**Kick-off: four-wheel-drive, four-wheel-steered robot chassis**

Integrators and research groups ask us for a battery-powered carrier for their own arms, sensors and boxes, indoors and out. It must drive, move sideways and turn on the spot in narrow aisles. We plan 300 a year.

**Work**
- Payload 80 kg. Laden, it climbs 10° ramps, crosses 20 mm sills and reaches 1.5 m/s.
- 48 V system; 7 hours on a charge at a mean draw of 160 W.
- Outdoor use, IP54, -10 to 40 °C.

**Limits**
- At most 850 mm long, 650 mm wide at any steering angle, and 400 mm high.
- At most 80 kg without payload.
- 60 mm clear under everything but the wheels.

**Safety**
- Emergency stop of category 1 (IEC 60204-1): it halts within 1 m on the level, with drive power off within 3 s.
- It stays put on the 10° ramp after any stop, including a loss of power.
- A dead unit can still be rolled away by hand.

**Interfaces**
- Payloads fix on top with 30-series slot 8 T-nuts and hammer nuts, along at least 500 mm.
- The customer's computer gets CAN at 500 kbit/s and 48 V at 10 A, which stays on during a stop.

**Service**
- One person changes the battery without tools and without moving the payload.
- A wheel is changed on site with hand tools.

**Making**
We cut, fold, weld, machine and assemble. Regular suppliers cover castings, forgings, extrusions, mouldings, rubber, gears, circuit boards, plating and paint.

# The design

**What one corner has to carry**

I size everything at the limits: 80 kg of chassis and 80 kg of payload, so 160 × 9.81 / 4 = 392 N on each wheel. A tyre that slides sideways at a friction of 0.8 adds 314 N at the floor. The 10° ramp needs 273 N in all, or 6.8 N·m on each 100 mm wheel radius, and about 7.5 with rolling drag. The sill is harder. Without help from the rear wheels, a wheel climbing 20 mm needs 392 N × 60 mm = 23.5 N·m for a moment.

**Wheels that swing, and a battery between them**

Four wheels that turn past 90° each sweep a circle of about 100 mm radius. With a 494 mm wheelbase, some 294 mm stays free between the front and rear circles. The battery goes there, low down, in a steel bay 238 mm long, with the electronics on a tray above it. A pack loaded from above would lose, because the payload stands there. So the 200 × 370 × 118 mm pack slides in from the left side.

Two 20 × 20 × 2 mm steel tubes run the length of the chassis under the payload rails. Half the payload, 400 N, in the middle of one tube between the axles gives 49 N·m over 787 mm³, or 63 MPa, without counting the bay's help. The rails have the slot 8 profile, and their screw heads sit below the slot's floor, so nuts slide over them.

**Drive in the wheel**

A motor on the body would need a shaft and bevel gears down each steered leg. A hub motor needs only a cable. I choose a direct-drive outrunner of 12 N·m rated and 30 peak, which covers both 7.5 and 23.5. Its 1150°/s gives 2 m/s.

The axle is held on the inboard side only, so a wheel comes off with one nut. At the web, weight and side force together bend it with 392 × 0.049 + 314 × 0.1 = 51 N·m. Taken as a 13 mm round, the width over its flats, that is about 235 MPa. The nut's 70 N·m add some 165, and heat-treated 42CrMo4 yields at about 750; fatigue at the thread is still to be worked out. The cable's slanted exit nicks only the first 3 mm of the stub, where what is left is no weaker than that round; under the nut the core stays solid.

**Steering in a 90 mm high shell**

The steering axis passes through the middle of the tyre, so driving force doesn't turn the leg. Turning a standing wheel, with contact over the tyre's full 67 mm and the same friction of 0.8, takes about 314 × 0.017 = 5.3 N·m.

An upright servo with a planetary gear loses twice. The servo alone is 81 mm long, but the shell is 90 mm high and the unit rises 22 mm in it. It could also be driven backwards, so it would need a brake. A worm set of 51:1 lets the servo lie flat. At 47% efficiency it gives 0.48 × 51 × 0.47 = 11.5 N·m, which I rate at 10, with 21 at peak. Below half efficiency it doesn't run backwards, so at rest it should hold the wheel without power. But 47% is close, and shaking can make a worm creep: to be tested, and if it does, the lead angle must shrink.

The hollow spindle runs in two angular contact bearings back to back, whose lines of contact meet the axis 64 mm apart. The side force at the floor, some 220 mm below the lower of these points, loads the lower bearing with 314 × 284 / 64 = 1.4 kN. That is modest for a 25 × 47 × 12 bearing.

**Short suspension, upright wheels**

Four rigid wheels would leave one in the air on an uneven floor. A single arm of 56 mm would tilt the steering axis by 28° over its travel. Two arms of that length, one above the other, keep it upright. They allow 22 mm up and 4 mm down. The payload takes 56 × (sin 16° - sin 6°) = 9.6 mm of this.

The links hang on towers 157 mm tall. Braking pulls at their feet, so a folded brace ties these back to the bay's floor. Coil-over dampers lie crosswise through the towers, one above the other.

**How it is made at 300 a year**

Bay, doors, legs and shells are laser-cut and folded, which needs no tools of their own. Frame and legs are welded steel; the legs' holes for the spindle's screws and dowels are drilled and reamed after welding. Gear housings are milled from the block: a casting would still need every bore machined. Extrusion suits the rails, towers, uprights and heat sink, which are constant sections with a few cuts. Only the rail caps, 1,200 a year, get a mould. Tyres, motors, worm sets, servos, dampers, bearings and hinges are bought.

**Supply, stopping and parking**

Each drive works one corner and draws at most 12 A from the supply. With 10 A for the customer and 1 A for the rest, that makes 59 A from a 60 A pack.

The stop button acts on a safety relay. At once the drives brake, then turn each wheel to point at the chassis's middle, so that none can roll. Torque goes off after 2 s. The customer's socket is on the live side and keeps its supply. Each drive also parks by itself if the controller falls silent.

**Cables that twist**

The 8.5 mm wheel cable climbs the leg behind a guard and passes through the spindle's 12 mm bore. It has 0.3 m free for 95° each way, or 317° a metre, and the cable is made for 360. Wheel and servo cables unplug outside the bay.

**Assembly and service**

The bay and tubes are welded and coated first, then the electronics tray slides in. Each axle is built on the bench, where a straight driver reaches the pivot screws. It slides in between its pad and brace, is drawn up to the pad, shimmed below and plugged in. Shells, deck and rails follow, then battery and doors.

For a wheel change I jack the chassis, take off the guard, pull the motor's plug and undo the axle nut. The wheel drops out of an open slot.

**Check against the brief**

- Payload 80 kg: met by calculation with the load centred; to be tested off centre. The worst leg section, at the knee, sees about 160 MPa in S355, which yields at 355; the fatigue of its welds has yet to be calculated.
- 10° ramp: met, 7.5 of 12 N·m.
- 20 mm sill: 23.5 of 30 N·m, to be tested. Laden, 12.6 mm of upward travel is left, so the body tilts for the rest.
- 1.5 m/s: met at 2 m/s, except downhill while the pack can't take charge, when full or below 0 °C. Braking energy then goes to a 200 W resistor, and I limit speed to 1 m/s. If the resistor gets hot, the limit falls to 0.25 m/s. This miss stays open: the resistor must grow, for up to 273 × 1.5 = 410 W, unless the buyer agrees to the limits. The controller applies these limits only downhill, where braking goes on and on. It takes it for a slope when the drives brake for a second and the speed doesn't fall, and lifts the limit when they pull again. On the level the limits would miss the 1.5 m/s for nothing: a stop from 2 m/s gives the resistor at most 160 × 2² / 2 = 320 J, less than two seconds' worth of its 200 W.
- Sideways and on the spot: met, ±95° of steering.
- 48 V, 7 hours: met by a new, warm pack, with 48 × 24 / 160 = 7.2 h. Missed in the cold and with age, for which that leaves no reserve. The pack must grow, by an amount to be worked out from its capacity at -10 °C and then tested; each tenth more adds about 1.1 kg. It fills its bay, so bay and wheelbase must get longer too, for which the 850 mm limit leaves 102 mm.
- Size: met. It is 748 mm long over stop button and lamp, 346 mm high, and 500 mm wide, or about 565 with the wheels across.
- Mass: open. The design figure is 72 kg, from a rough sum of the parts; the larger pack, the longer bay and the buffer named below come on top, so the first unit must be weighed.
- Clearance: met, 76 mm under the legs. The door hinges keep 84 at full bump.
- IP54 and -10 to 40 °C: to be tested.
- Stop within 1 m: at rated torque, 480 N on 160 kg gives 3 m/s², so 0.67 m from 2 m/s; to be tested. Power off within 3 s: met, 2 s.
- Holding on the ramp: once parked, the tyres hold 4 × 309 × sin 36.4° = 733 N against 273. Not yet shown after a stop downhill from 2 m/s: rated torque halts it in 160 × 2 / (480 - 273) = 1.55 s, and the wheels take up to 0.4 s to turn, which all but uses up the 2 s. The drives must brake above rated torque there. Missed if the 48 V itself fails without warning. The wheels then stay straight, and only the shorted windings slow it, to an estimated 0.25 m/s. A buffer must feed the drives and the safety relay, and nothing else, for the 2 s after such a failure, so that the wheels brake and park as they do after a stop; to be tested laden on the ramp. Its charge, its room in the bay, and how the other loads are kept off it while braking energy still reaches the pack have to be worked out.
- Rolling a dead unit: met. Five spanner turns on each worm give 35° and bring the wheel out of park; the four wheel plugs are pulled.
- T-nuts: met, with 650 mm rails. Host socket: 10 A through a 10 A fuse leaves nothing for the heat of the bay, so the fuse must be a size larger, and socket and wires checked for it; the CAN speed is to be tested.
- Battery without tools: met, with two latch knobs and one thumb screw. Under full payload the chassis sits 9.6 mm lower, so the open door's edge rests on the floor; the pack still passes over it. Wheel with hand tools: met.

The model that follows still lacks the buffer, the larger pack with its longer bay and the larger fuse for the host socket, and can't be released without them. It also needs the larger resistor, or the buyer's consent to the speed limits.

Another weak spot is the 4 mm of droop: unladen, a wheel can lift over a deeper hollow, and then neither drives nor brakes. The dampers need more stroke, by how much is to be settled before release.

design.py (build123d, millimetres) builds the pieces and their assembly, and ends with product, the parts list, where each made piece names the folder of its shop programs. Its other words: bodies: what moves as one, the first standing still; joins: how the copies of a body hold; joints: a tree, each at 0 in the pose drawn; stops: copies that meet at the end of a range; loops: pins that close a linkage; couples: gears, screws, belts and cables; rolls: how it runs on the floor; springs: their two ends; cables: drawn only; order: each copy with the way it comes from, and how far; show: about six seconds of the product at work; along: threaded on before the wire is fixed; carries: the load of its use; yearly: how many are made in a year; spec: the ratings, loads, sizes and flows of such a product; drives: what moves each axis; tools: tool points with their payload. Part 1 of 4:

FILE: design.py
"""Four-wheel-drive, four-wheel-steered robot chassis. The nose points to -x, the left side to -y."""

import math

from build123d import *


# ---- Vehicle
WHEELBASE, TRACK = 494, 364
LENGTH, WIDTH, CORNER_R = 724, 500, 64
SHELL_Z, DECK_Z, DECK_T, SHEET = 238, 328, 3, 2
SEAM_X, SEAM, STRIP_Z = 144, 0.8, 312
ENDS = (-1, 1)
CLEAR = {3: 3.4, 4: 4.5, 5: 5.5, 6: 6.6, 8: 9}  # clearance holes
PITCH = {3: 0.5, 4: 0.7, 5: 0.8, 6: 1, 8: 1.25}
CLINCH_HOLE = {3: 4.2, 4: 5.4, 6: 8.7}
SINK = 2.24  # ISO 10642 head, in screw diameters
BORE_FIT, SHAFT_FIT = 0.02, 0.01  # N7 and P9 seats lie so far under size, k5 journals so far over
LEAD_IN, EDGE_BREAK = 0.4, 0.3  # cut edges that a hand meets are broken so far
STUD_HOLE = 5.5  # clears the collar of an M3 weld stud, and the lens's growth with heat

# ---- Rails: 15 x 30 profile with the slot 8 of the 30 series (room 16.5 wide, 9 deep), for its T-nuts and hammer nuts
RAIL_L, RAIL_W, RAIL_H, RAIL_Y, RAIL_EDGE = 650, 30, 15, 115, 1
SLOT_W, SLOT_LIP, SLOT_ROOM, SLOT_FLOOR = 8.2, 2.2, 16.5, 6
PORT_D, PORT_Y, PORT_Z = 3, 11.9, 3.1  # for the caps' pins
RAIL_SCREWS, RAIL_SEAT, RAIL_BORE = (-310, -140, 140, 310), 3, 10  # all outside the deck's gasket
CAP_TOP, CAP_FOOT, CAP_WALL, CAP_PIN, CAP_DRAFT, CAP_LIFT = 8, 17, 2, 5, 1, 0.4
CAP_CORE, CAP_RIBS, CAP_RIB_T = PORT_D + 0.05, 3.5, 0.8  # the pins' ribs take up the scatter of the raw ports

# ---- Frame
TUBE, TUBE_WALL, TUBE_R, TUBE_L, TUBE_Y, CROSS_X = 20, 2, 2, 670, 112, 40
CROSS_L, VENT_D = 2 * TUBE_Y - TUBE, 4
RIVNUT_D, RIVNUT_L, RIVNUT_HEAD, RIVNUT_T = 7, 12, 10, 2
FRAME_Z = DECK_Z - RIVNUT_T  # the deck lies on the rivet nuts, and squeezes its gasket onto the bay
PAD_L, PAD_W, PAD_T, PAD_SCREW_X = 90, 104, 5, 18
PAD_Z = FRAME_Z - TUBE - PAD_T
LINTEL_H, LINTEL_T = 19, 4  # the door's gasket laps it by 3
BRACE_W, BRACE_T, BRACE_R, BRACE_LAP, BRACE_TIP, BRACE_WINDOW = 96, 4, 8, 20, 19, (46, 50)  # ties the towers' feet back to the bay's floor
BRACE_SCREW_X, BRACE_HOLE, BRACE_TAP = 9, 9, 13.5  # its holes take 1.5 of the weldment's scatter each way
SHIM = (36, 14, 2)  # each axle slides in with this much to spare; shims of 1, 2 or 3 then fill the gap under its towers

# ---- Bay and doors
BAY_X, BAY_Y, BAY_Z = 119, 241.5, 118
DOOR_X, DOOR_Z, DOOR_TOP, DOOR_FLANGE = 124, 112, 310, 17
DOOR_Y = WIDTH / 2 - SHEET
PANEL_Z = 228
PANEL_STUDS = [(x, z) for x in (-100, 100) for z in (242, 290)]
HINGE_X, HINGE_Y, HINGE_Z, HINGE_L, HINGE_R, HINGE_LEAF = 85, 228, 109.5, 40, 3.5, 1.5
HINGE_HOLE_X, HINGE_FIXED_Y, HINGE_MOVING_Y = 12, -20, 10
DOOR_OPEN = 115  # its edge is then 4 off the floor, which takes a hand's push before the hinges yield
LATCH_Y, LATCH_Z = 237, 217
DOOR_SCREW_Y, DOOR_SCREW_Z = 236, 200  # the right door has no knobs: two black screws hold it
DOOR_SHOULDER, DOOR_THREAD, DOOR_HEAD, DOOR_SLOT = (5.5, 6), 6, (8.5, 2.4), (8.5, 5.7)  # DIN 923 M4: the door floats on their shoulders, 2 each way
DOOR_NUT_D, DOOR_NUT_L, DOOR_NUT_HEAD, DOOR_NUT_T = 6, 14, 9, 0.8
PLUNGER_SHANK, PLUNGER_D, PLUNGER_KNOB, PLUNGER_L, PLUNGER_PIN, PLUNGER_STROKE, PLUNGER_BEVEL = 6, 8, 11, 10, 4, 3, 30
KEEPER_L, KEEPER_Z, KEEPER_EYE, KEEPER_HOLES, KEEPER_SLOT = 54, (5, 19), PLUNGER_PIN + 0.4, [(-46, 12), (-30, 12)], (7, 5)  # its slots set the gasket's squeeze
GASKET_W, GASKET_R = 7, 3
DOOR_GASKET = (2 * DOOR_X - 4 * SHEET, DOOR_TOP - DOOR_Z - 2 * SHEET, 6)  # soft closed-cell EPDM, 25 kPa at its squeeze of a quarter
DECK_GASKET = (2 * BAY_X - SHEET + GASKET_W, 2 * BAY_Y - SHEET + GASKET_W, 3)
TIE_Y, TIE_Z, SHELL_FLANGE = 224, 272, 34  # shells to the bay
SHELL_RIB = (18, WIDTH - 2 * CORNER_R, 3)  # stiffens the free lower edge of nose and tail

# ---- Deck and its tabs
TAB_W, TAB_DOWN, TAB_IN, TAB_HOLE = 16, 15, 18, 11
END_TABS, SIDE_TABS, STRIP_TAB = (-100, 100), (170, 285), 133
TABS = ([(e * LENGTH / 2, y, 90 * e) for e in ENDS for y in END_TABS]
        + [(e * x, s * WIDTH / 2, 90 + 90 * s) for e in ENDS for s in ENDS for x in SIDE_TABS]
        + [(e * STRIP_TAB, s * WIDTH / 2, 90 + 90 * s) for s in ENDS for e in ENDS])

# ---- Lamp and rear panel
LAMP_Z, LAMP_L, LAMP_H, LAMP_R, LAMP_PLAY = 289, 358, 37, 5, 0.6
MASK_L, MASK_BAR, MASK_MID, MASK_SHOULDER = 343, 13.5, 130, 152
LENS_L, LENS_H, LENS_T, LAMP_GAP = 368, 62, 3, 4
LAMP_STUDS = [(y, z) for y in (-150, 0, 150) for z in (-25, 25)]
LAMP_BOARD, LAMP_BOARD_HOLE, PCB, PCB_HOLE = (330, 60), 3.7, 1.6, 3.2
LAMP_GASKET, LAMP_GASKET_W, LAMP_PLUG_WINDOW = (LAMP_BOARD[0], 41, 6), 4, (14, 13)  # shuts the room between lens and board; a cover shields the board's back
REAR_Z, REAR_L, REAR_H, REAR_WINDOW = 283, 150, 76, (122, 62)
REAR_SCREWS = [(y, z) for y in (-68, 68) for z in (-28, 28)]
ANTENNA_D, JACK_NOSE, JACK_HEX, JACK_NUT, JACK_TAIL = 6.35, 7, 11, (8, 2), 4  # SMA bulkhead jack, 1/4-36: it stands so far out of the panel
ANTENNA_FOOT, ANTENNA_H, ANTENNA_RECESS = 22, 18, (11, 2.5)  # the antenna screws onto it from outside, over its nut
REAR_PARTS = {"stop": (42, 0, 22), "power": (0, -14, 22), "antenna": (0, 17, ANTENNA_D), "host": (-42, 15, 20), "charge": (-42, -15, 20)}  # y, z, thread

# ---- Suspension
PIVOT_Y, PIVOT_Z, LINK_RISE, LINK_L, LINK_ANGLE = 38, 161, 55, 56, 6
DROOP, BUMP = -4, 24  # degrees of the links from the unladen stance: 4 mm down and 22 up; 80 kg take 10 of these
LINK_T, LINK_W, LINK_END, LINK_BOSS, LINK_WAIST, LINK_PLAY = 4, 12, 18, 17, 15, 0.1
BUSH_D, BUSH_L, BUSH_FLANGE = 10, 6.5, (15, 1)  # two in each eye: their flanges take the driving and braking force
PIN_D, PIN_L, PIN_THREAD = 8, 20, 11
POST_X, POST_T, POST_WAIST = 44, 14, 10
LINK_GAP = BUSH_FLANGE[1] + LINK_PLAY
PIN_SEAT = PIN_L - LINK_W - 2 * LINK_GAP
BAR_W, BAR_T, BAR_HOLE, ROLL_PIN, ROLL_PIN_L = 26, 10, 8, 5, 14
ROLL_PIN_HOLE = ROLL_PIN_L - LINK_T + 2
BAR_X = POST_X + LINK_GAP + LINK_W - LINK_T
TOWER_Z, TOWER_WAIST, TOWER_BORE, TOWER_BORE_Z = 144, (173, 212), 52, 193
TOWER_TIE_L, TOWER_TIE_T, TOWER_TIE_X, TOWER_TIE_TAP, TOWER_TAP = 80, 10, 20, 12.5, 17
LUG_T, LUG_X, LUG_L, LUG_EYE, LUG_SCREW_X, LUG_HOLE, EYE_R, EYE_W = 4, 9.2, 41, 20, 33, 7, 9, 18
LUG_R, LUG_BORE = 8, 8.2  # inside radius of its bend, and the eye bolt's hole
ANCHOR_Y, ANCHOR_Z = PIVOT_Y + POST_WAIST / 2 + LUG_EYE, 197
SPRING_D, SPRING_WIRE, SEAT_D, BODY_SEAT, ROD_SEAT, SEAT_T = 40, 6, 42, 22, 18, 3
DAMPER_D, DAMPER_BORE, DAMPER_L, ROD_D = 26, 20, 78, 10
OUTER_Y = PIVOT_Y + LINK_L * math.cos(math.radians(LINK_ANGLE))
OUTER_Z = PIVOT_Z + LINK_L * math.sin(math.radians(LINK_ANGLE))
UPRIGHT_WAIST = (9, 45)
SHELF_Y, SHELF_T, SHELF_SCREW_Y, SHELF_SCREWS = -57, 10, -66, (-33, -11, 11, 33)

# ---- Steering unit: y is measured outward from the steering axis
PLATE_Z, PLATE_T, PLATE_X, PLATE_Y, RIB_T, RIB_Z = 225, 8, 52, 57, 4, (228, 237.5)
PLATE_IN = OUTER_Y + POST_T / 2 - TRACK / 2
PEG_X, PEG_Y, PEG_D, PEG_L, PEG_RELIEF, PEG_THREAD, PEG_KEY = 35, 49, 10, 16, 1.5, 7.8, 4
STEER = 95  # the leg meets the pegs at about 102
BOX_Z, BOX_TOP, BOX_X, BOX_Y, BOX_R = PLATE_Z + PLATE_T, 279, (-47.8, 68), 50, 22
BOX_ROOM, BOX_FLOOR, BOX_NECK, BOX_SCREWS = 88, 246, 41, [(x, y) for x in (-22, 22) for y in (-44, 44)]
BOX_STEP, SERVO_Y, SERVO_TAP = RIB_Z[1] + 0.5, -42, 8.5
LID_T, LID_SPIGOT, LID_BOSS, LID_HOLE, LID_LEDGE = 5, 3, 52, 36, 2
LID_PILOT, LID_WAY, LID_COLLAR, LID_COLLAR_TOP = BOX_ROOM - 0.04, 43, 48, 287
HOOD_D, HOOD_T, HOOD_GAP, HOOD_SPIGOT, HOOD_GRIP = 54, 2, 1, (16, 5), 0.08  # the spindle's cap: a labyrinth over the lid's collar, and a bush for the cable
MAIN_BEARING, TOP_BEARING = (25, 47, 12), (20, 42, 12)  # 7005-B and 7004-B back to back: their lines of contact meet the axis 64 apart
MAIN_SEAT, TOP_SEAT = MAIN_BEARING[1] - BORE_FIT, TOP_BEARING[1] - BORE_FIT
PLATE_PILOT = MAIN_BEARING[1] + 0.03  # the lower bearing centres the housing on its plate
MAIN_JOURNAL, TOP_JOURNAL = MAIN_BEARING[0] + SHAFT_FIT, TOP_BEARING[0] + SHAFT_FIT
MAIN_Z, TOP_Z, SPINDLE_SEAL, PILOT_Z = 231, 267, (30, 40, 5), 230.8
SPINDLE_FLANGE, SPINDLE_FLANGE_T, SPINDLE_BORE, SPINDLE_FLARE, SPINDLE_TOP, SPINDLE_PCD = 56, 7, 12, 30, 287, 43
STEER_KEY, STEER_KEY_Z = (5, 16, 3), 255  # width, length, depth in the shaft
MODULE, TEETH, PRESSURE, BACKLASH, WORM_D, WORM_X, WORM_Z = 1.5, 51, 20, 0.12, 17.5, 47.2, 258
LEAD_ANGLE = math.degrees(math.asin(MODULE / WORM_D))
LEAD = round(math.pi * MODULE / math.cos(math.radians(LEAD_ANGLE)), 2)
GEAR_D, GEAR_TIP, GEAR_W, GEAR_HUB, GEAR_WEB = TEETH * MODULE / math.cos(math.radians(LEAD_ANGLE)), 40.3, 12, 33, (32, 5)
GEAR_CROWN = 5  # its hob is so much larger in radius than the worm, which lets the grease in
WORM_BEARING, TAIL_BEARING = (15, 28, 7), (8, 22, 7)  # 6902, 608
WORM_Y, WORM_L, WORM_FACE, WORM_COLLAR, WORM_NECK, WORM_WAY = -39, 71.5, 28, (19, 16.5), 13.5, 23
WORM_SOCKET, WORM_KEYWAY, WORM_SPACER = 23.5, 22.5, (24, 27.9, 2.5)  # both reach past the end of the servo's shaft; the ring keeps worm and circlip off its pilot
TAIL_NECK, TAIL_SEAL, TAIL_FACE, TAIL_HEX, TAIL_END = 12.5, (8, 18, 5), (24, 39.5), (6, 7), 54.5  # a ratchet spanner on this hexagon steers a dead robot
CIRCLIP, SERVO_KEY, SERVO_KEY_Z = (14.3, 19, 1), (3, 16, 1.2), 14  # DIN 471 15 x 1; the key's width, length and height over the shaft
SERVO_W, SERVO_L, SERVO_PILOT, SERVO_PCD, SERVO_SHAFT, SERVO_FLANGE = 40, 81, (30, 2.5), 46, (8, 25), 5  # 40 mm servo face
SERVO_HOLES = [(k * SERVO_PCD / math.sqrt(8), k * SERVO_PCD / math.sqrt(8)) for k in ENDS]

# ---- Leg
LEG_X, LEG_T, LEG_FOOT, LEG_TOP, LEG_TIP, LEG_ARM = 36, 6, 76, 216, 39, 15
LEG_IN, WEB_Y, KNEE_Z, WEB_KNEE_Z, LEG_SLANT, WEB_R = -62, -49, 176, 165, 26, 14
SLANT = math.tan(math.radians(LEG_SLANT))
CABLE_SLOT, CABLE_NOTCH, CABLE_HOLE, DOWEL = 10, 15, 26, 5
COUPLER, COUPLER_Z, COUPLER_TAIL, COUPLER_NOSE = (24, 11), (126, 150, 177), 5, (20, 7, 8)  # the wheel unplugs in the web, behind the guard
COUPLER_Y, COUPLER_EAR, COUPLER_SCREW_X, COUPLER_SCREW_Z = WEB_Y - LEG_T / 2, 10, 19, 155
WEB_WINDOW, WEB_WINDOW_Z, WEB_WINDOW_UP = COUPLER[0] + 2, 121, 17  # it ends so far up the slant
CLIP_T, CLIP_REACH, CLIP_W = 0.6, 9.5, 10
CLIP_LIFT = 5  # the wheel cable's clip stands on a spacer, so that the cable swings clear of the lid and its screws
GUARD_T, GUARD_Z, GUARD_FLANGE, GUARD_ARCH, GUARD_R = 1, (125, 198), 10, 22, 3
GUARD_X, GUARD_Y = LEG_X + 0.2 + GUARD_T / 2, LEG_IN - 0.6 - GUARD_T / 2
GUARD_SCREWS = [(LEG_IN + 5, 132), (LEG_IN + 5 + (188 - KNEE_Z) * SLANT, 188)]

# ---- Hub motor: z is measured outward from the middle of the tyre
TYRE_R, TYRE_W, TYRE_CROWN, TYRE_SHOULDER, TREADS, GROOVE_W, GROOVE_R = 100, 67, 5.5, 9, 22, 1.5, 93
TREAD = ([(-18, 2.5), (-7, 3), (2, 6), (8, 11), (13, 18), (17, 26)], [(8, 11), (12.5, 7.5)], [(-7, 15), (0, 25)], [(-9, 17.5), (-4.5, 13)])
RIM_R, RIM_BORE, RIM_W, HUB_PCD, HUB_SCREWS, RIM_TAP, TYRE_GRIP = 64, 113, 62, 120, 6, 8, 3
FLANGE_R, FLANGE_T, STEP_R, STEP_Z, FACE_R, FACE_Z, CAP_R, CAP_Z = 66, 3, 55, 36.5, 46.5, 44, 22, 51
SPIGOT_Z, SPIGOT_BORE, COVER_T, ORING, ORING_Z, ORING_GROOVE = 24, 104, 3.5, (110, 2), 27.4, (109.8, 2.8)
END_BEARING, AXLE_SEAL, INNER_BEARING_Z, BOSS_R = (17, 30, 7), (25, 35, 4), -35, 28  # 6903
END_BEARING_Z, END_BORE, END_GAP = FACE_Z - COVER_T, END_BEARING[1] - BORE_FIT, 0.6
END_JOURNAL, END_RELIEF, WAVE_WASHER = END_BEARING[0] - SHAFT_FIT, 25, (17.2, 21.5, 0.7)  # g6: the wave washer slides the inner ring along it
AXLE_END, AXLE_THREAD, AXLE_PITCH, AXLE_FLATS, AXLE_SEAT, AXLE_KEY = -87, 16, 1.5, 13, 22, (6, 16, 3.5)
AXLE_COLLAR, CARRIER_Z, AXLE_BORE, AXLE_BORE_END = 30, (-4, 27.5), 11, -41
AXLE_WINDOW, AXLE_WINDOW_W, AXLE_EXIT_Z = (-19, -5), 10, -37  # the cable leaves at 45 degrees through the thick journal, clear of the thread
POTTING_Z, WHEEL_CABLE, CABLE_DROP = (-26, -19), 8.5, 1  # silicone shuts the bore round the cable
STATOR_R, STATOR_BORE, STATOR_W, YOKE_R, SLOTS, COIL_R, COIL_END = 50, 64, 42, 37, 27, 47, 5
MAGNETS, MAGNET_R, MAGNET_T, MAGNET_W = 30, 50.6, 2.9, 47  # the ring stands on the inner cover's spigot
CARRIER_HOLES, CARRIER_FLANGE, CARRIER_TAP, STATOR_KEY = (22.5, 11, 5), 72, 8, (4, 16, 2.5)
HALL_R, HALL_ARC, HALL_SCREWS = (24.5, 46), 110, (29, 35)  # its screws' radius, and their angle each side of the middle
ENCODER_RING, ENCODER_RECESS, ENCODER_GAP, ENCODER_FOOT, ENCODER_SCREW_Y, ENCODER_TURN = (48, 60, 2.5), 1, 1, (12, 22, 2), 8, 72

# ---- Battery and electrics
BATTERY, BATTERY_LIP, LIP_T, LIP_LEAD = (200, 370, 118), 16, 5.5, (4, 1.5)
RUNNER_L, RUNNER_W, RUNNER_H, RUNNER_STEP, RUNNER_X, RUNNER_SCREWS = 480, 28, 12, 6, 107, (-60, 60)
RUNNER_EDGE, RUNNER_GUIDE = BAY_X - 2 * SHEET - 1 - RUNNER_X, BATTERY[0] / 2 + 0.5 - RUNNER_X
RUNNER_RAMP, RUNNER_TIP, RUNNER_FLARE, RUNNER_RELIEF = 18, 1, 22, 7  # each end lifts the pack, then centres it
BAR_Y, CATCH_W, CATCH_T = 195, 18, 3  # the far lip slides under a fixed bar, with 0.5 to spare
CLAMP, CLAMP_X, CLAMP_Y, CLAMP_TOE, CLAMP_PLAY = (56, 42, 18), -34, -217, 14, 0.3  # a block under one thumb screw takes the near lip
TRAY_Z, TRAY_T, TRAY_X, TRAY_Y, TRAY_SLOT = 255, 3, 114.5, 210, (8, 5.2)  # it slides in on two ledges, 2.5 clear of each wall
TRAY_SCREW_X, TRAY_SCREW_Y, LEDGE_W, LEDGE_H = 105, 195, 20, 18
DRIVE_AT, DRIVE_SIZE, DRIVE_SOCKET = (60, 152), (76, 90, 24), (16, 22)
UNITS = {  # place on the tray, size of the case; each has a foot and a screw at both ends
    "block": ((0, 0), (38, 111, 22)), "contactor": ((70, 55), (55, 62, 38)), "converter": ((72, -52), (56, 60, 22)), "precharger": ((-68, 64), (66, 44, 22)),
    "fuse": ((0, -168), (20, 56, 20)), "outlets": ((0, -96), (38, 44, 18)), "receiver": ((0, 160), (24, 40, 14)), "chopper": ((0, 95), (34, 40, 20))}
RELAY, RELAY_AT, RELAY_LIFT, END_CLAMP = (98, 22.5, 120), (-25, 222), 4, (50, 6, 35)  # it stands on the floor behind the service door
DIN_RAIL, DIN_T, DIN_HAT, DIN_HOOK, DIN_SCREWS = (35, RELAY[1] + 2 * END_CLAMP[1], 7.5), 1, 27, 1.5, (-11, 2)  # EN 60715 top hat rail 35 x 7.5
RESISTOR, RESISTOR_Z = (60, 147, 30), 190  # on a heat sink that stands off the bay's rear wall, in the open air
HEAT_L, HEAT_T, FINS, FIN_T, FIN_H, FIN_PITCH, PILLAR = 100, 6, 18, 2, 18, 11, (7, 25)
PILLARS = [(u, s * (FINS - 2) * FIN_PITCH / 2) for u in (-36, 36) for s in ENDS]  # up and across, between the outer fins
FOOT, FOOT_T = 9, 3
MAIN_AT, MAIN_BOARD, MAIN_HOLES, STANDOFF = (-68, -30), (76, 120), [(x, y) for x in (-33, 33) for y in (-55, 55)], 10
MAIN_PLUGS = {"supply": (29, -40), "drives": (29, 41), "host": (29, 20), "start": (29, 0), "stop": (29, -20), "lamp": (-29, 0), "radio": (-29, -36), "heat": (-29, 42)}
LAMP_PLUG, HALL_PLUG, ENCODER_PLUG = (0, 0), (30.5, 0), (33.5, -48.5)  # the last two by radius and angle
SIDE_PLUG = (4.2, 1.5)  # JST SH, side entry: its wires leave so far from the socket's middle and over the board, 6 under the encoder ring
GROMMET_HOLE, GROMMET_Z = 10, 285
REAR_GROMMETS = {"charge": (-22.5, GROMMET_Z), "charge return": (-15, 298), "host": (-7.5, GROMMET_Z), "power": (7.5, GROMMET_Z), "stop": (15, 298),
                 "antenna": (0, 298), "resistor": (90, 296), "heat": (74, 302)}
GROMMETS = {-1: [(0, GROMMET_Z)], 1: list(REAR_GROMMETS.values())}
BULKHEADS = {"wheel": (DRIVE_AT[1] + DRIVE_SOCKET[1], 312), "servo": (DRIVE_AT[1] - DRIVE_SOCKET[1], 296)}  # each corner unplugs outside the bay
BULKHEAD_D, BULKHEAD_DEPTH, BULKHEAD_FLANGE, BULKHEAD_NOSE, PLUG_D, PLUG_L, ELBOW = 16, 12, (20, 2), 10, 19, 37, (19, 28)

LOW = (Align.CENTER, Align.CENTER, Align.MIN)
HIGH = (Align.CENTER, Align.CENTER, Align.MAX)


# ---------------------------------------------------------------- sketches and small helpers
def strip(points, t, radius=None):
    """A band of thickness t along a centre line; radius is the inside radius of its bends."""
    points = [Vector(p) for p in points]
    ways = [(b - a).normalized() for a, b in zip(points, points[1:])]
    pairs = list(zip(ways[:1] + ways, ways + ways[-1:]))
    mitres = [Vector(-(a + b).Y, (a + b).X) / (1 + a.dot(b)) for a, b in pairs]
    turns = [math.copysign(1, a.cross(b).Z) for a, b in pairs[1:-1]]
    radii = radius if isinstance(radius, list) else [radius] * len(turns)
    corners = []
    for side in ENDS:
        rounds = [(), *[(r + t * (side != turn),) if r else () for r, turn in zip(radii, turns)], ()]
        corners += [(*tuple(p + m * side * t / 2)[:2], *r) for p, m, r in zip(points, mitres, rounds)][::side]
    return outline(corners)


def outline(points):
    """A flat face through corners (x, y) or (x, y, radius)."""
    with BuildSketch() as shape:
        Polygon(*[p[:2] for p in points], align=None)
        for p in points:
            if len(p) > 2:
                fillet(shape.vertices().sort_by_distance((p[0], p[1], 0))[0], p[2])
    face = shape.face()
    return face if face.normal_at().Z > 0 else -face


def section(points):
    """A half section through (radius, z), to revolve about z."""
    return Plane.XZ * outline(points)


def mirrored(half):
    """A whole outline from the corners of its +x half, listed from the bottom up."""
    return half + [(-p[0], *p[1:]) for p in reversed(half)]


def at(origin, up, x=None):
    """The place of a piece whose z points along up."""
    return Plane(origin, x_dir=x, z_dir=up).location


def tapped(d, depth):
    """A blind tapped hole below z = 0: thread to depth, then the tap drill and its point."""
    core, floor = (d - PITCH[d]) / 2, depth + 2 * PITCH[d]
    with BuildPart() as hole:
        revolve(section([(0, 0), (d / 2, 0), (d / 2, -depth), (core, -depth), (core, -floor), (0, -floor - 0.36 * core)]), Axis.Z)
    return hole.part


def drilled(d, depth):
    """A blind drilled hole below z = 0, with the drill's point."""
    with BuildPart() as hole:
        revolve(section([(0, 0), (d / 2, 0), (d / 2, -depth), (0, -depth - 0.18 * d)]), Axis.Z)
    return hole.part


def seat(d, depth):
    """A bored seat below z = 0, with its lead-in."""
    with BuildPart() as hole:
        revolve(section([(0, 0), (d / 2 + LEAD_IN, 0), (d / 2, -LEAD_IN), (d / 2, -depth), (0, -depth)]), Axis.Z)
    return hole.part


def eye(angle):
    """y and z of the damper's moving eye on a lower arm that is raised by angle."""
    p = Vector(LINK_L / 2, BAR_T / 2 + LUG_EYE).rotate(Axis.Z, LINK_ANGLE + angle)
    return PIVOT_Y + p.X, PIVOT_Z + p.Y


def damper_length(angle):
    return math.hypot(eye(angle)[0] + ANCHOR_Y, eye(angle)[1] - ANCHOR_Z)


# ---------------------------------------------------------------- frame and bay
def make_cross_tube():
    with BuildPart() as tube:
        with BuildSketch(Plane.YZ):
            RectangleRounded(TUBE, TUBE, TUBE_R)
            Rectangle(TUBE - 2 * TUBE_WALL, TUBE - 2 * TUBE_WALL, mode=Mode.SUBTRACT)
        extrude(amount=CROSS_L / 2, both=True)
        with Locations((0, 0, -TUBE / 2)):
            Cylinder(VENT_D / 2, 3 * TUBE_WALL, mode=Mode.SUBTRACT)  # vent and drain
    return tube.part


def make_long_tube():
    with BuildPart() as tube:
        with BuildSketch(Plane.YZ):
            RectangleRounded(TUBE, TUBE, TUBE_R)
            Rectangle(TUBE - 2 * TUBE_WALL, TUBE - 2 * TUBE_WALL, mode=Mode.SUBTRACT)
        extrude(amount=TUBE_L / 2, both=True)
        with Locations([(x, RAIL_Y - TUBE_Y, TUBE / 2) for x in RAIL_SCREWS]):
            Hole(RIVNUT_D / 2, 2 * TUBE_WALL)
    return tube.part


def make_tower_pad():
    with BuildPart() as pad:
        with BuildSketch():
            RectangleRounded(PAD_L, 2 * PIVOT_Y + POST_T, 4)
            RectangleRounded(2 * PAD_SCREW_X + 16, PAD_W, 4)
            with GridLocations(2 * PAD_SCREW_X, 2 * PIVOT_Y, 2, 2):
                Circle(CLEAR[8] / 2, mode=Mode.SUBTRACT)
            RectangleRounded(40, 44, 10, mode=Mode.SUBTRACT)
        extrude(amount=PAD_T)
    return pad.part


BRACE_Z = TOWER_Z - SHIM[2] - BRACE_T


def make_axle_brace():
    """Drawn at the rear: it laps the bay's floor, and rises to the feet of the towers."""
    low, high = BAY_Z - BRACE_T / 2, BRACE_Z + BRACE_T / 2
    path = [(BAY_X - BRACE_LAP, low), (BAY_X + BRACE_T, low), (WHEELBASE / 2 - POST_X - BRACE_T, high), (WHEELBASE / 2 + BRACE_TIP, high)]
    slope = Vector(path[2]) - Vector(path[1])
    with BuildPart() as brace:
        extrude(Plane.XZ * strip(path, BRACE_T, BRACE_R), BRACE_W / 2, both=True)
        with BuildSketch(Plane((path[1][0] + slope.X / 2, 0, (low + high) / 2), x_dir=(slope.X, 0, slope.Y), z_dir=(-slope.Y, 0, slope.X))):
            RectangleRounded(*BRACE_WINDOW, 10)
        extrude(amount=BRACE_T, both=True, mode=Mode.SUBTRACT)
        with Locations((WHEELBASE / 2, 0, BRACE_Z + BRACE_T)), GridLocations(2 * BRACE_SCREW_X, 2 * PIVOT_Y, 2, 2):
            Hole(BRACE_HOLE / 2, BRACE_T)
    return brace.part


def make_brace_shim():
    with BuildPart() as shim:
        with BuildSketch():
            RectangleRounded(*SHIM[:2], 2)
            with GridLocations(2 * BRACE_SCREW_X, 0, 2, 1):
                Circle(CLEAR[6] / 2, mode=Mode.SUBTRACT)
        extrude(amount=SHIM[2])
    return shim.part


def bay_half(end):
    """One wall of the bay with half of its floor."""
    x, z = end * (BAY_X - SHEET / 2), BAY_Z + SHEET / 2
    with BuildPart() as bay:
        extrude(Plane.XZ * strip([(0, z), (x, z), (x, FRAME_Z)], SHEET, SHEET), BAY_Y, both=True)
        with BuildSketch(Plane.YZ.offset(x)):
            with Locations([(s * TUBE_Y, FRAME_Z) for s in ENDS]):
                Rectangle(TUBE + 0.4, 2 * TUBE)
            with Locations(GROMMETS[end]):
                Circle(GROMMET_HOLE / 2)
            with Locations([(s * y, z) for y, z in BULKHEADS.values() for s in ENDS]):
                Circle(BULKHEAD_D / 2 + 0.15)
            with Locations([(s * TIE_Y, TIE_Z) for s in ENDS]):
                Circle(CLEAR[4] / 2)
            with Locations((DOOR_SCREW_Y, DOOR_SCREW_Z)):
                Circle(DOOR_NUT_D / 2)
            if end > 0:
                with Locations([(y, RESISTOR_Z + u) for u, y in PILLARS]):
                    Circle(CLINCH_HOLE[4] / 2)
        extrude(amount=SHEET, both=True, mode=Mode.SUBTRACT)
        with BuildSketch(Plane.XY.offset(BAY_Z)):
            with Locations([(end * RUNNER_X, y) for y in RUNNER_SCREWS]):
                Circle(CLEAR[4] / 2)
            with Locations((end * RUNNER_X, BAR_Y)):
                Circle(CLINCH_HOLE[4] / 2)
            if end < 0:
                with Locations((CLAMP_X, CLAMP_Y)):
                    Circle(CLINCH_HOLE[6] / 2)
                with Locations([(RELAY_AT[0], RELAY_AT[1] + y) for y in DIN_SCREWS]):
                    Circle(CLINCH_HOLE[4] / 2)
            with Locations([(end * HINGE_X, s * (HINGE_Y + HINGE_FIXED_Y)) for s in ENDS]), GridLocations(2 * HINGE_HOLE_X, 0, 2, 1):
                Circle(CLINCH_HOLE[3] / 2)
        extrude(amount=SHEET, mode=Mode.SUBTRACT)
    return bay.part


def make_bay_front():
    return bay_half(-1)


def make_bay_rear():
    return bay_half(1)


def make_lintel():
    with BuildPart() as lintel:
        Box(2 * (BAY_X - SHEET), LINTEL_H, LINTEL_T, align=LOW)
    return lintel.part


def make_tray_ledge():
    """Drawn at the rear, against the wall."""
    x, z = BAY_X - SHEET, TRAY_Z - TRAY_T
    with BuildPart() as ledge:
        extrude(Plane.XZ * strip([(x - LEDGE_W, z - SHEET / 2), (x - SHEET / 2, z - SHEET / 2), (x - SHEET / 2, z - LEDGE_H)], SHEET, SHEET), TRAY_Y, both=True)
        with Locations([(TRAY_SCREW_X, s * TRAY_SCREW_Y, z) for s in ENDS]):
            Hole(CLINCH_HOLE[4] / 2, SHEET)
    return ledge.part


def make_tray():
    with BuildPart() as tray:
        with BuildSketch(Plane.XY.offset(TRAY_Z)):
            RectangleRounded(2 * TRAY_X, 2 * TRAY_Y, 6)
            with GridLocations(2 * TRAY_SCREW_X, 2 * TRAY_SCREW_Y, 2, 2):
                SlotOverall(*TRAY_SLOT, mode=Mode.SUBTRACT)
        extrude(amount=-TRAY_T)
        with Locations([(*p, TRAY_Z) for p in unit_screws()]):
            Hole(CLINCH_HOLE[4] / 2, TRAY_T)
        with Locations([(MAIN_AT[0] + u, MAIN_AT[1] + v, TRAY_Z) for u, v in MAIN_HOLES]):
            Hole(CLINCH_HOLE[3] / 2, TRAY_T)
    return tray.part


FIN_EDGES = [(n - (FINS - 1) / 2) * FIN_PITCH - FIN_T / 2 for n in range(FINS)]
HEAT_SINK = ([(FIN_EDGES[0], HEAT_T)] + [p for y in FIN_EDGES for p in ((y, 0), (y, -FIN_H), (y + FIN_T, -FIN_H), (y + FIN_T, 0))][1:-1] + [(-FIN_EDGES[0], HEAT_T)])
RESISTOR_FEET = [(0, s * (RESISTOR[1] + FOOT) / 2) for s in ENDS]


def make_heat_sink():
    """Its fins run along x, which stands upright, and point to the wall; the resistor lies on its back, on heat paste."""
    with BuildPart() as sink:
        extrude(Plane.YZ * outline(HEAT_SINK), HEAT_L / 2, both=True)
        with Locations([(*p, HEAT_T) for p in PILLARS]):
            Hole(CLEAR[4] / 2, HEAT_T)
        with Locations([(*p, HEAT_T) for p in RESISTOR_FEET]):
            Hole(4 / 2, HEAT_T)
    return sink.part


def unit_screws():
    cases = [((e * DRIVE_AT[0], s * DRIVE_AT[1]), DRIVE_SIZE) for e in ENDS for s in ENDS] + list(UNITS.values())
    return [(x, y + k * (size[1] + FOOT) / 2) for (x, y), size in cases for k in ENDS]


RUNNER_FLAT = RUNNER_L / 2 - RUNNER_RAMP
RUNNER_RELIEFS = [(HINGE_X + HINGE_HOLE_X - RUNNER_X, s * (HINGE_Y + HINGE_FIXED_Y)) for s in ENDS]


def make_battery_runner():
    """Its origin lies under the screws; the battery slides on the step at -x."""
    side = outline(mirrored([(RUNNER_L / 2, 0), (RUNNER_L / 2, RUNNER_TIP), (RUNNER_FLAT, RUNNER_STEP)]))
    guide = [(RUNNER_EDGE, RUNNER_FLAT), (RUNNER_EDGE - 1, RUNNER_FLAT), (RUNNER_GUIDE, RUNNER_FLAT - RUNNER_FLARE)]
    with BuildPart() as runner:
        extrude(Plane.YZ.offset(RUNNER_EDGE) * side, -RUNNER_W)
        extrude(Plane.XY.offset(RUNNER_STEP) * outline(guide + [(x, -y) for x, y in reversed(guide)]), RUNNER_H - RUNNER_STEP)
        with Locations([(0, y, RUNNER_H) for y in RUNNER_SCREWS]):
            Hole(4 / 2)
        with Locations([(0, s * BAR_Y, RUNNER_H) for s in ENDS]):
            Hole(CLEAR[5] / 2)  # acetal grows more than the floor
        with Locations(RUNNER_RELIEFS):
            Hole(RUNNER_RELIEF / 2)  # over the hinges' nuts
    return runner.part


def make_battery_bar():
    with BuildPart() as bar:
        with BuildSketch():
            RectangleRounded(2 * RUNNER_X + 14, CATCH_W, 3)
            with GridLocations(2 * RUNNER_X, 0, 2, 1):
                Circle(CLEAR[4] / 2, mode=Mode.SUBTRACT)
        extrude(amount=CATCH_T)
    return bar.part


CLAMP_HEEL, CLAMP_ROOF = -BATTERY[1] / 2 - BATTERY_LIP - CLAMP_PLAY - CLAMP_Y, RUNNER_STEP + LIP_T + CLAMP_PLAY


def make_battery_clamp():
    """Its origin lies under its screw; its toe reaches over the pack's lip along +y."""
    with BuildPart() as clamp:
        with Locations((0, CLAMP_HEEL + CLAMP_TOE - CLAMP[1] / 2)):
            Box(*CLAMP, align=LOW)
        with Locations((0, CLAMP_HEEL + CLAMP_TOE / 2)):
            Box(CLAMP[0], CLAMP_TOE, CLAMP_ROOF, align=LOW, mode=Mode.SUBTRACT)
        Hole(CLEAR[6] / 2)
    return clamp.part


# ---------------------------------------------------------------- doors, drawn on the right side
def door_leaf():
    x, y, z, back = DOOR_X - SHEET / 2, DOOR_Y - SHEET / 2, DOOR_Z + SHEET / 2, DOOR_Y - DOOR_FLANGE
    corner = 2 * SHEET + 1
    with BuildPart() as door:
        sides = strip([(-x, back), (-x, y), (x, y), (x, back)], SHEET, SHEET)
        extrude(Plane.XY.offset(DOOR_Z + corner) * sides, DOOR_TOP - DOOR_Z - corner)
        extrude(Plane.YZ * strip([(back, z), (y, z), (y, DOOR_TOP)], SHEET, SHEET), DOOR_X - corner, both=True)
        with Locations([at((u, DOOR_Y, v), (0, 1, 0)) for u, v in PANEL_STUDS]):
            Hole(STUD_HOLE / 2, SHEET)
        with Locations([(e * HINGE_X + k * HINGE_HOLE_X, HINGE_Y + HINGE_MOVING_Y, DOOR_Z + SHEET) for e in ENDS for k in ENDS]):
            Hole(CLINCH_HOLE[3] / 2, SHEET)
    return door.part


def make_door():
    with BuildPart() as door:
        add(door_leaf())
        with Locations([at((e * DOOR_X, LATCH_Y, LATCH_Z), (e, 0, 0)) for e in ENDS]):
            Hole(PLUNGER_SHANK / 2, SHEET)
    return door.part


def make_service_door():
    with BuildPart() as door:
        add(door_leaf())
        with BuildSketch(Plane.YZ):
            with Locations((DOOR_SCREW_Y + (DOOR_SLOT[1] - DOOR_SHOULDER[0]) / 2, DOOR_SCREW_Z)):  # the gasket presses the door outward
                SlotOverall(*DOOR_SLOT, rotation=90)
        extrude(amount=DOOR_X, both=True, mode=Mode.SUBTRACT)
    return door.part


def make_door_panel():
    x = SEAM_X - SEAM
    with BuildPart() as panel:
        extrude(outline(mirrored([(DOOR_X + 1, PANEL_Z), (x, SHELL_Z), (x, STRIP_Z - SEAM)])), SHEET)
    return panel.part


def gasket(width, height, t, band=GASKET_W):
    with BuildPart() as foam:
        with BuildSketch():
            RectangleRounded(width, height, GASKET_R)
            RectangleRounded(width - 2 * band, height - 2 * band, GASKET_R, mode=Mode.SUBTRACT)
        extrude(amount=t)
    return foam.part


def make_door_gasket():
    return gasket(*DOOR_GASKET)


def make_deck_gasket():
    return gasket(*DECK_GASKET)


def make_keeper():
    """Drawn flat about the latch pin: x is outward, y is up."""
    r, (low, high) = KEEPER_EYE / 2 + SHEET, KEEPER_Z
    with BuildPart() as keeper:
        with BuildSketch():
            add(outline([(r, -r, 3), (r, r, 3), (-14, high, 3), (-KEEPER_L, high, 2), (-KEEPER_L, low, 2), (-20, low, 3), (-r, -r, 3)]))
            with Locations(((PLUNGER_PIN - KEEPER_EYE) / 2, 0)):  # the gasket presses the pin outward
                Circle(KEEPER_EYE / 2, mode=Mode.SUBTRACT)
            with Locations(KEEPER_HOLES):
                SlotOverall(*KEEPER_SLOT, mode=Mode.SUBTRACT)
        extrude(amount=SHEET)
    return keeper.part


# ---------------------------------------------------------------- shells, deck and rails
def shell(end):
    """The band round one end, with a flange toward the bay at each side."""
    x0, x1, y = end * (SEAM_X + SHEET / 2), end * (LENGTH - SHEET) / 2, (WIDTH - SHEET) / 2
    path = [(x0, SHELL_FLANGE - WIDTH / 2), (x0, -y), (x1, -y), (x1, y), (x0, y), (x0, WIDTH / 2 - SHELL_FLANGE)]
    with BuildPart() as band:
        extrude(Plane.XY.offset(SHELL_Z) * strip(path, SHEET, [SHEET, CORNER_R - SHEET, CORNER_R - SHEET, SHEET]), DECK_Z - SHELL_Z)
        with Locations([at((end * SEAM_X, s * TIE_Y, TIE_Z), (-end, 0, 0)) for s in ENDS]):
            Hole(CLINCH_HOLE[4] / 2, SHEET)
    return band.part


def make_front_shell():
    with BuildPart() as front:
        add(shell(-1))
        with BuildSketch(Plane.YZ.offset(-LENGTH / 2).shift_origin((-LENGTH / 2, 0, LAMP_Z))):
            RectangleRounded(LAMP_L + 2 * LAMP_PLAY, LAMP_H + 2 * LAMP_PLAY, LAMP_R + LAMP_PLAY)
        extrude(amount=SHEET, mode=Mode.SUBTRACT)
    return front.part


def make_rear_shell():
    with BuildPart() as rear:
        add(shell(1))
        with BuildSketch(Plane.YZ.offset(LENGTH / 2).shift_origin((LENGTH / 2, 0, REAR_Z))):
            RectangleRounded(*REAR_WINDOW, 5)
            with Locations(REAR_SCREWS):
                Circle(CLINCH_HOLE[3] / 2)
        extrude(amount=-SHEET, mode=Mode.SUBTRACT)
    return rear.part


def make_shell_rib():
    with BuildPart() as rib:
        Box(*SHELL_RIB, align=LOW)
    return rib.part


def make_side_strip():
    with BuildPart() as band:
        Box(2 * (SEAM_X - SEAM), DECK_Z - STRIP_Z, SHEET, align=LOW)
    return band.part


def make_shell_tab():
    """Its origin is where shell and deck meet; it reaches inward along +y."""
    with BuildPart() as tab:
        extrude(Plane.YZ * strip([(SHEET / 2, -TAB_DOWN), (SHEET / 2, -SHEET / 2), (TAB_IN, -SHEET / 2)], SHEET, SHEET), TAB_W / 2, both=True)
        with Locations((0, TAB_HOLE)):
            Hole(CLINCH_HOLE[3] / 2)
    return tab.part


def tab_places():
    return [Location((x, y, DECK_Z), (0, 0, turn)) * Pos(0, SHEET) for x, y, turn in TABS]


def deck_screws():
    return [tuple((p * Pos(0, TAB_HOLE)).position)[:2] for p in tab_places()]


def deck_outline():
    with BuildSketch() as shape:
        RectangleRounded(LENGTH, WIDTH, CORNER_R)
    return shape.face()


def make_deck():
    with BuildPart() as deck:
        extrude(deck_outline(), DECK_T)
        chamfer(deck.edges().group_by(Axis.Z)[-1], EDGE_BREAK)
        with Locations([(x, s * RAIL_Y) for x in RAIL_SCREWS for s in ENDS]):
            Hole(CLEAR[5] / 2)
        with Locations([(*p, DECK_T) for p in deck_screws()]):
            CounterSinkHole(CLEAR[3] / 2, 3 * SINK / 2, counter_sink_angle=90)
    return deck.part


RAIL = mirrored([(RAIL_W / 2, 0), (RAIL_W / 2, RAIL_H - RAIL_EDGE), (RAIL_W / 2 - RAIL_EDGE, RAIL_H), (SLOT_W / 2, RAIL_H),
                 (SLOT_W / 2, RAIL_H - SLOT_LIP), (SLOT_ROOM / 2, RAIL_H - SLOT_LIP), (SLOT_ROOM / 2, SLOT_FLOOR)])


def make_rail():
    with BuildPart() as rail:
        with BuildSketch(Plane.YZ):
            add(outline(RAIL))
            with Locations([(s * PORT_Y, PORT_Z) for s in ENDS]):
                Circle(PORT_D / 2, mode=Mode.SUBTRACT)
        extrude(amount=RAIL_L / 2, both=True)
        with Locations([(x, 0, RAIL_H) for x in RAIL_SCREWS]):
            CounterBoreHole(CLEAR[5] / 2, RAIL_BORE / 2, RAIL_H - RAIL_SEAT)
    return rail.part


def cap_wedge(inset):
    """The cap's drafted wedge along +x, or with an inset its hollow."""
    slope = (CAP_FOOT - CAP_TOP) / RAIL_H
    with BuildPart() as wedge:
        with BuildSketch(Plane.YZ):
            with Locations((0, (RAIL_H + CAP_LIFT) / 2)):
                RectangleRounded(RAIL_W - 2 * inset, RAIL_H - CAP_LIFT - 2 * inset, 1)
        extrude(amount=CAP_FOOT, taper=CAP_DRAFT)
        split(bisect_by=Plane((CAP_FOOT, 0, 0), z_dir=(1, 0, slope)).offset(-inset), keep=Keep.BOTTOM)
    return wedge.part


def cap_pin():
    """A pin below z = 0, with four ribs that rise from its tip."""
    rib = outline(mirrored([(CAP_CORE / 2 - 0.3, -CAP_PIN), (CAP_RIBS / 2, 2 - CAP_PIN), (CAP_RIBS / 2, 0)]))
    with BuildPart() as ribbed:
        Cylinder(CAP_CORE / 2, CAP_PIN, align=HIGH)
        extrude([plane * rib for plane in (Plane.XZ, Plane.YZ)], CAP_RIB_T / 2, both=True)
    return ribbed.part


def make_rail_cap():
    with BuildPart() as cap:
        add(cap_wedge(0))
        add(cap_wedge(CAP_WALL), mode=Mode.SUBTRACT)
        with BuildSketch(Plane.YZ):
            with Locations([(s * (PORT_Y + PORT_D / 2), PORT_Z - PORT_D / 2) for s in ENDS]):
                RectangleRounded(2 * CAP_RIBS, 2 * CAP_RIBS, PORT_D / 2)
        extrude(amount=CAP_FOOT, taper=-CAP_DRAFT)
        add(cap_wedge(0), mode=Mode.INTERSECT)
        with Locations([at((0, s * PORT_Y, PORT_Z), (1, 0, 0)) for s in ENDS]):
            add(cap_pin())
    return cap.part


def lens_outline():
    with BuildSketch() as shape:
        RectangleRounded(LENS_L, LENS_H, LAMP_R)
        with Locations([(y, DECK_Z - LAMP_Z) for y in END_TABS]):
            RectangleRounded(TAB_W + 8, 2 * TAB_DOWN + 2, 4, mode=Mode.SUBTRACT)
    return shape.face()


def make_lamp_lens():
    with BuildPart() as lens:
        extrude(lens_outline(), -LENS_T)
        with Locations(LAMP_STUDS):
            Hole(STUD_HOLE / 2)
        with BuildSketch():
            RectangleRounded(LAMP_L, LAMP_H, LAMP_R)
        extrude(amount=SHEET)
    return lens.part


def make_lamp_mask():
    half = [(MASK_MID / 2, -LAMP_H / 2, 2), (MASK_SHOULDER / 2, -MASK_BAR / 2, 2), (MASK_L / 2, -MASK_BAR / 2, 3)]
    with BuildPart() as mask:
        extrude(outline(mirrored(half + [(x, -y, r) for x, y, r in reversed(half)])), SHEET)
    return mask.part


def make_lamp_gasket():
    return gasket(*LAMP_GASKET, LAMP_GASKET_W)


def make_lamp_cover():
    with BuildPart() as cover:
        with BuildSketch():
            RectangleRounded(*LAMP_BOARD, 2)
            with Locations(LAMP_STUDS):
                Circle(LAMP_BOARD_HOLE / 2, mode=Mode.SUBTRACT)
            with Locations(LAMP_PLUG):
                RectangleRounded(*LAMP_PLUG_WINDOW, 2, mode=Mode.SUBTRACT)
        extrude(amount=SHEET)
    return cover.part


def make_rear_panel():
    with BuildPart() as panel:
        with BuildSketch():
            RectangleRounded(REAR_L, REAR_H, 6)
            with Locations(REAR_SCREWS):
                Circle(CLEAR[3] / 2, mode=Mode.SUBTRACT)
            for y, z, d in REAR_PARTS.values():
                with Locations((y, z)):
                    Circle(d / 2 + 0.15, mode=Mode.SUBTRACT)
        extrude(amount=SHEET)
    return panel.part


# ---------------------------------------------------------------- suspension
def waist(low, high):
    """Corners of a post's +y face where it narrows between two heights."""
    step = (POST_T - POST_WAIST) / 2
    return [(POST_T / 2, low), (POST_WAIST / 2, low + step), (POST_WAIST / 2, high - step), (POST_T / 2, high)]


TOWER = mirrored([(POST_T / 2, TOWER_Z), *waist(*TOWER_WAIST), *waist(*[z + LINK_RISE for z in TOWER_WAIST]), (POST_T / 2, PAD_Z)])
TOWER_PIVOTS = [PIVOT_Z, PIVOT_Z + LINK_RISE]
TOWER_BORES = [TOWER_BORE_Z, TOWER_BORE_Z + LINK_RISE]
TOWER_LUG_HOLES = [(e * LUG_SCREW_X, ANCHOR_Z + rise + k * LUG_HOLE) for rise in (0, LINK_RISE) for e in ENDS for k in ENDS]
PIVOT_TAP = PIN_SEAT + PIN_THREAD + 1.5


def pivot_hole():
    """Seat and thread of an ISO 7379 shoulder screw, below z = 0."""
    with BuildPart() as hole:
        add(tapped(6, PIVOT_TAP))
        add(seat(PIN_D, PIN_SEAT))
    return hole.part

def make_tower():
    with BuildPart() as tower:
        extrude(Plane.YZ * outline(TOWER), POST_X, both=True)
        with BuildSketch(Plane.XZ):
            with Locations([(0, z) for z in TOWER_BORES]):
                Circle(TOWER_BORE / 2)
            with Locations(TOWER_LUG_HOLES):
                Circle(5 / 2)
            with Locations([(e * TOWER_TIE_X, TOWER_Z + TOWER_TIE_T / 2) for e in ENDS]):
                Circle(CLEAR[4] / 2)
        extrude(amount=POST_T, both=True, mode=Mode.SUBTRACT)
        with Locations([at((e * POST_X, 0, z), (e, 0, 0)) for e in ENDS for z in TOWER_PIVOTS]):
            add(pivot_hole(), mode=Mode.SUBTRACT)
        with Locations([(e * PAD_SCREW_X, 0, PAD_Z) for e in ENDS]):
            add(tapped(8, TOWER_TAP), mode=Mode.SUBTRACT)
        with Locations([at((e * BRACE_SCREW_X, 0, TOWER_Z), (0, 0, -1)) for e in ENDS]):
            add(tapped(6, BRACE_TAP), mode=Mode.SUBTRACT)
    return tower.part


def make_tower_tie():
    half = PIVOT_Y - POST_T / 2
    with BuildPart() as tie:
        Box(TOWER_TIE_L, 2 * half, TOWER_TIE_T)
        with Locations([at((e * TOWER_TIE_X, s * half, 0), (0, s, 0)) for e in ENDS for s in ENDS]):
            add(tapped(4, TOWER_TIE_TAP), mode=Mode.SUBTRACT)
    return tie.part


UPRIGHT_TOP, SHELF_Z, SHELF_OUT = LINK_RISE + 9, PLATE_Z - OUTER_Z, TRACK / 2 + SHELF_Y - OUTER_Y
SHELF_HOLES = [(x, TRACK / 2 + SHELF_SCREW_Y - OUTER_Y, SHELF_Z) for x in SHELF_SCREWS]
UPRIGHT = ([(POST_T / 2 - 4, -POST_T / 2), (POST_T / 2, 4 - POST_T / 2), *waist(*UPRIGHT_WAIST),
            (POST_T / 2 + 3, SHELF_Z - SHELF_T), (SHELF_OUT, SHELF_Z - SHELF_T), (SHELF_OUT, SHELF_Z), (POST_T / 2, SHELF_Z), (POST_T / 2, UPRIGHT_TOP)]
           + [(-y, z) for y, z in [(POST_T / 2, UPRIGHT_TOP), *reversed(waist(*UPRIGHT_WAIST)), (POST_T / 2, 4 - POST_T / 2), (POST_T / 2 - 4, -POST_T / 2)]])


def make_upright():
    """Its origin is the middle of the lower pivot."""
    with BuildPart() as upright:
        extrude(Plane.YZ * outline(UPRIGHT), POST_X, both=True)
        with Locations([at((e * POST_X, 0, z), (e, 0, 0)) for e in ENDS for z in (0, LINK_RISE)]):
            add(pivot_hole(), mode=Mode.SUBTRACT)
        with Locations(SHELF_HOLES):
            Hole(6 / 2, SHELF_T)
    return upright.part


def link_outline():
    with BuildSketch() as shape:
        Rectangle(LINK_L, LINK_WAIST)
        with GridLocations(LINK_L, 0, 2, 1):
            Circle(LINK_END / 2)
        fillet(shape.vertices().filter_by(lambda v: abs(v.X) < LINK_L / 2 - 1), 5.5)
    return shape.face()


def make_link():
    """Its outer face lies at z = 0, and its bosses rise toward the posts."""
    with BuildPart() as link:
        extrude(link_outline(), LINK_T)
        with GridLocations(LINK_L, 0, 2, 1):
            Cylinder(LINK_BOSS / 2, LINK_W, align=LOW)
            Hole((BUSH_D - BORE_FIT) / 2)
        with GridLocations(2 * BAR_HOLE, 0, 2, 1):
            Hole(ROLL_PIN / 2)
        chamfer(link.edges().filter_by(GeomType.CIRCLE).filter_by(lambda e: abs(e.radius - BUSH_D / 2) < BORE_FIT), LEAD_IN)
    return link.part


def make_arm_bar():
    with BuildPart() as bar:
        Box(2 * BAR_X, BAR_W, BAR_T)
        with Locations([at((e * BAR_X, k * BAR_HOLE, 0), (e, 0, 0)) for e in ENDS for k in ENDS]):
            add(drilled(ROLL_PIN, ROLL_PIN_HOLE), mode=Mode.SUBTRACT)
        with GridLocations(2 * LUG_SCREW_X, 2 * LUG_HOLE, 2, 2):
            Hole(5 / 2)
    return bar.part


def make_damper_lug():
    """It stands on z = 0; the damper's eye lies at x = 0."""
    x, z = LUG_X + LUG_T / 2, LUG_T / 2
    with BuildPart() as lug:
        extrude(Plane.XZ * strip([(LUG_L, z), (x, z), (x, LUG_EYE + EYE_R)], LUG_T, LUG_R), BAR_W / 2, both=True)
        ear = outline(mirrored([(BAR_W / 2, 0), (BAR_W / 2, LUG_EYE - 2, 4), (6, LUG_EYE + EYE_R, 4)]))
        extrude(Plane.YZ * ear, LUG_L, mode=Mode.INTERSECT)
        with Locations(at((x, 0, LUG_EYE), (1, 0, 0))):
            Cylinder(LUG_BORE / 2, 2 * LUG_T, mode=Mode.SUBTRACT)
        with Locations([(LUG_SCREW_X, k * LUG_HOLE) for k in ENDS]):
            Hole(CLEAR[5] / 2)
    return lug.part


# ---------------------------------------------------------------- steering unit, about the steering axis
def plate_outline():
    return outline(mirrored([(POST_X, PLATE_IN, 2), (POST_X, SHELF_Y - 14, 7), (PLATE_X, SHELF_Y, 7), (PLATE_X, PLATE_Y, 1)]))


def make_carrier_plate():
    inside = PLATE_X - RIB_T
    with BuildPart() as plate:
        extrude(Plane.XY.offset(PLATE_Z) * plate_outline(), RIB_Z[1] - PLATE_Z)
        with Locations((0, 0, BOX_Z)):
            Box(2 * inside, 200, 10, align=LOW, mode=Mode.SUBTRACT)
            with Locations((0, -BOX_Y - 50)):
                Box(200, 100, 10, align=LOW, mode=Mode.SUBTRACT)
            add(seat(PLATE_PILOT, BOX_Z - PILOT_Z), mode=Mode.SUBTRACT)
            with Locations(BOX_SCREWS):
                Hole(5 / 2)
            with Locations([(e * PEG_X, PEG_Y) for e in ENDS]):
                Hole(6 / 2)
            with Locations([(x, SHELF_SCREW_Y) for x in SHELF_SCREWS]):
                CounterSinkHole(CLEAR[6] / 2, 6 * SINK / 2, counter_sink_angle=90)
        with Locations(at((0, 0, PLATE_Z), (0, 0, -1))):
            add(seat(SPINDLE_SEAL[1], PLATE_T), mode=Mode.SUBTRACT)
        with Locations([(e * PLATE_X, 0, RIB_Z[0]) for e in ENDS]):
            Box(2 * RIB_T, 200, 10, align=HIGH, mode=Mode.SUBTRACT)
    return plate.part


PEG = [(0, -PEG_L), (PEG_D / 2 - 1, -PEG_L), (PEG_D / 2, 1 - PEG_L), (PEG_D / 2, 0), (2.3, 0), (2.3, PEG_RELIEF), (3, PEG_RELIEF), (3, PEG_THREAD - 0.7), (2.3, PEG_THREAD), (0, PEG_THREAD)]


def make_stop_peg():
    with BuildPart() as peg:
        revolve(section(PEG), Axis.Z)
        with Locations(at((0, 0, -PEG_L), (0, 0, -1))):
            add(drilled(PEG_KEY, PEG_KEY + 2), mode=Mode.SUBTRACT)
        with BuildSketch(Plane.XY.offset(-PEG_L)):  # hex socket
            RegularPolygon(PEG_KEY / 2, 6, major_radius=False)
        extrude(amount=PEG_KEY, mode=Mode.SUBTRACT)
    return peg.part


def box_outline():
    (x0, x1), y = BOX_X, BOX_Y
    return outline([(x0, -y, BOX_R), (x1, -y, 1), (x1, y - 14, 6), (x1 - 36, y, 10), (x0, y, BOX_R)])


MAIN_TOP, TOP_TOP, SERVO_STEP = MAIN_Z + MAIN_BEARING[2], TOP_Z + TOP_BEARING[2], WORM_X - SERVO_W / 2 - 0.5
# Diameters and depths from the servo's face. The near bearing lies between a shoulder and a ring on the servo's pilot, and takes the thrust; the tail bearing floats.
PILOT_BORE = (SERVO_PILOT[0], SERVO_PILOT[1] + 0.3)
NEAR_BORE = (WORM_BEARING[1] - BORE_FIT / 2, SERVO_PILOT[1] + WORM_SPACER[2] + 0.1 + WORM_BEARING[2])  # K7: its inner ring is pressed too
TAIL_BORE = (TAIL_BEARING[1] - BORE_FIT / 2, WORM_Y + WORM_L - SERVO_Y)  # K7: so small a bearing has little play to lose
WAY_BORE, TAIL_RELIEF = (WORM_WAY, TAIL_BORE[1] - TAIL_BEARING[2] - 0.3), (16, TAIL_FACE[1] - SERVO_Y)


def make_gear_housing():
    with BuildPart() as box:
        extrude(Plane.XY.offset(BOX_Z) * box_outline(), BOX_TOP - BOX_Z)
        with Locations((-BOX_X[0] + 15, 0, BOX_STEP)):
            Box(30, 200, 10, align=HIGH, mode=Mode.SUBTRACT)
        with Locations((SERVO_STEP, SERVO_Y, BOX_Z)):
            Box(60, 20, 60, align=(Align.MIN, Align.MAX, Align.MIN), mode=Mode.SUBTRACT)
        with Locations((0, 0, BOX_TOP)):
            add(seat(BOX_ROOM, BOX_TOP - BOX_FLOOR), mode=Mode.SUBTRACT)
            Hole(BOX_NECK / 2)
            with Locations(BOX_SCREWS):
                Hole(CLEAR[5] / 2)
        with Locations(at((0, 0, BOX_Z), (0, 0, -1))):
            add(seat(MAIN_SEAT, MAIN_TOP - BOX_Z), mode=Mode.SUBTRACT)
        with Locations(at((WORM_X, SERVO_Y, WORM_Z), (0, -1, 0), (1, 0, 0))):
            add(seat(*PILOT_BORE), mode=Mode.SUBTRACT)
            with Locations((0, 0, -PILOT_BORE[1])):
                add(seat(NEAR_BORE[0], NEAR_BORE[1] - PILOT_BORE[1]), mode=Mode.SUBTRACT)
            add(turned([(0, 0), (WORM_WAY / 2, 0), (WORM_WAY / 2, -WAY_BORE[1]), (0, -WAY_BORE[1] - 0.3 * WORM_WAY)]), mode=Mode.SUBTRACT)
            for d, depth in (TAIL_BORE, TAIL_RELIEF):
                Cylinder(d / 2, depth, align=HIGH, mode=Mode.SUBTRACT)
            with Locations(SERVO_HOLES):
                add(tapped(4, SERVO_TAP), mode=Mode.SUBTRACT)
        with Locations(at((WORM_X, TAIL_FACE[1], WORM_Z), (0, 1, 0), (1, 0, 0))):
            Cylinder(TAIL_FACE[0] / 2, BOX_Y, align=LOW, mode=Mode.SUBTRACT)
            add(seat(*TAIL_SEAL[1:]), mode=Mode.SUBTRACT)
    return box.part


def make_worm_spacer():
    with BuildPart() as spacer:
        with BuildSketch():
            Circle(WORM_SPACER[1] / 2)
            Circle(WORM_SPACER[0] / 2, mode=Mode.SUBTRACT)
        extrude(amount=WORM_SPACER[2])
    return spacer.part


def lid_outline():
    return outline([(BOX_X[0], -BOX_Y, BOX_R), (-BOX_X[0], -BOX_Y, BOX_R), (-BOX_X[0], BOX_Y, BOX_R + 8), (BOX_X[0], BOX_Y, BOX_R)])
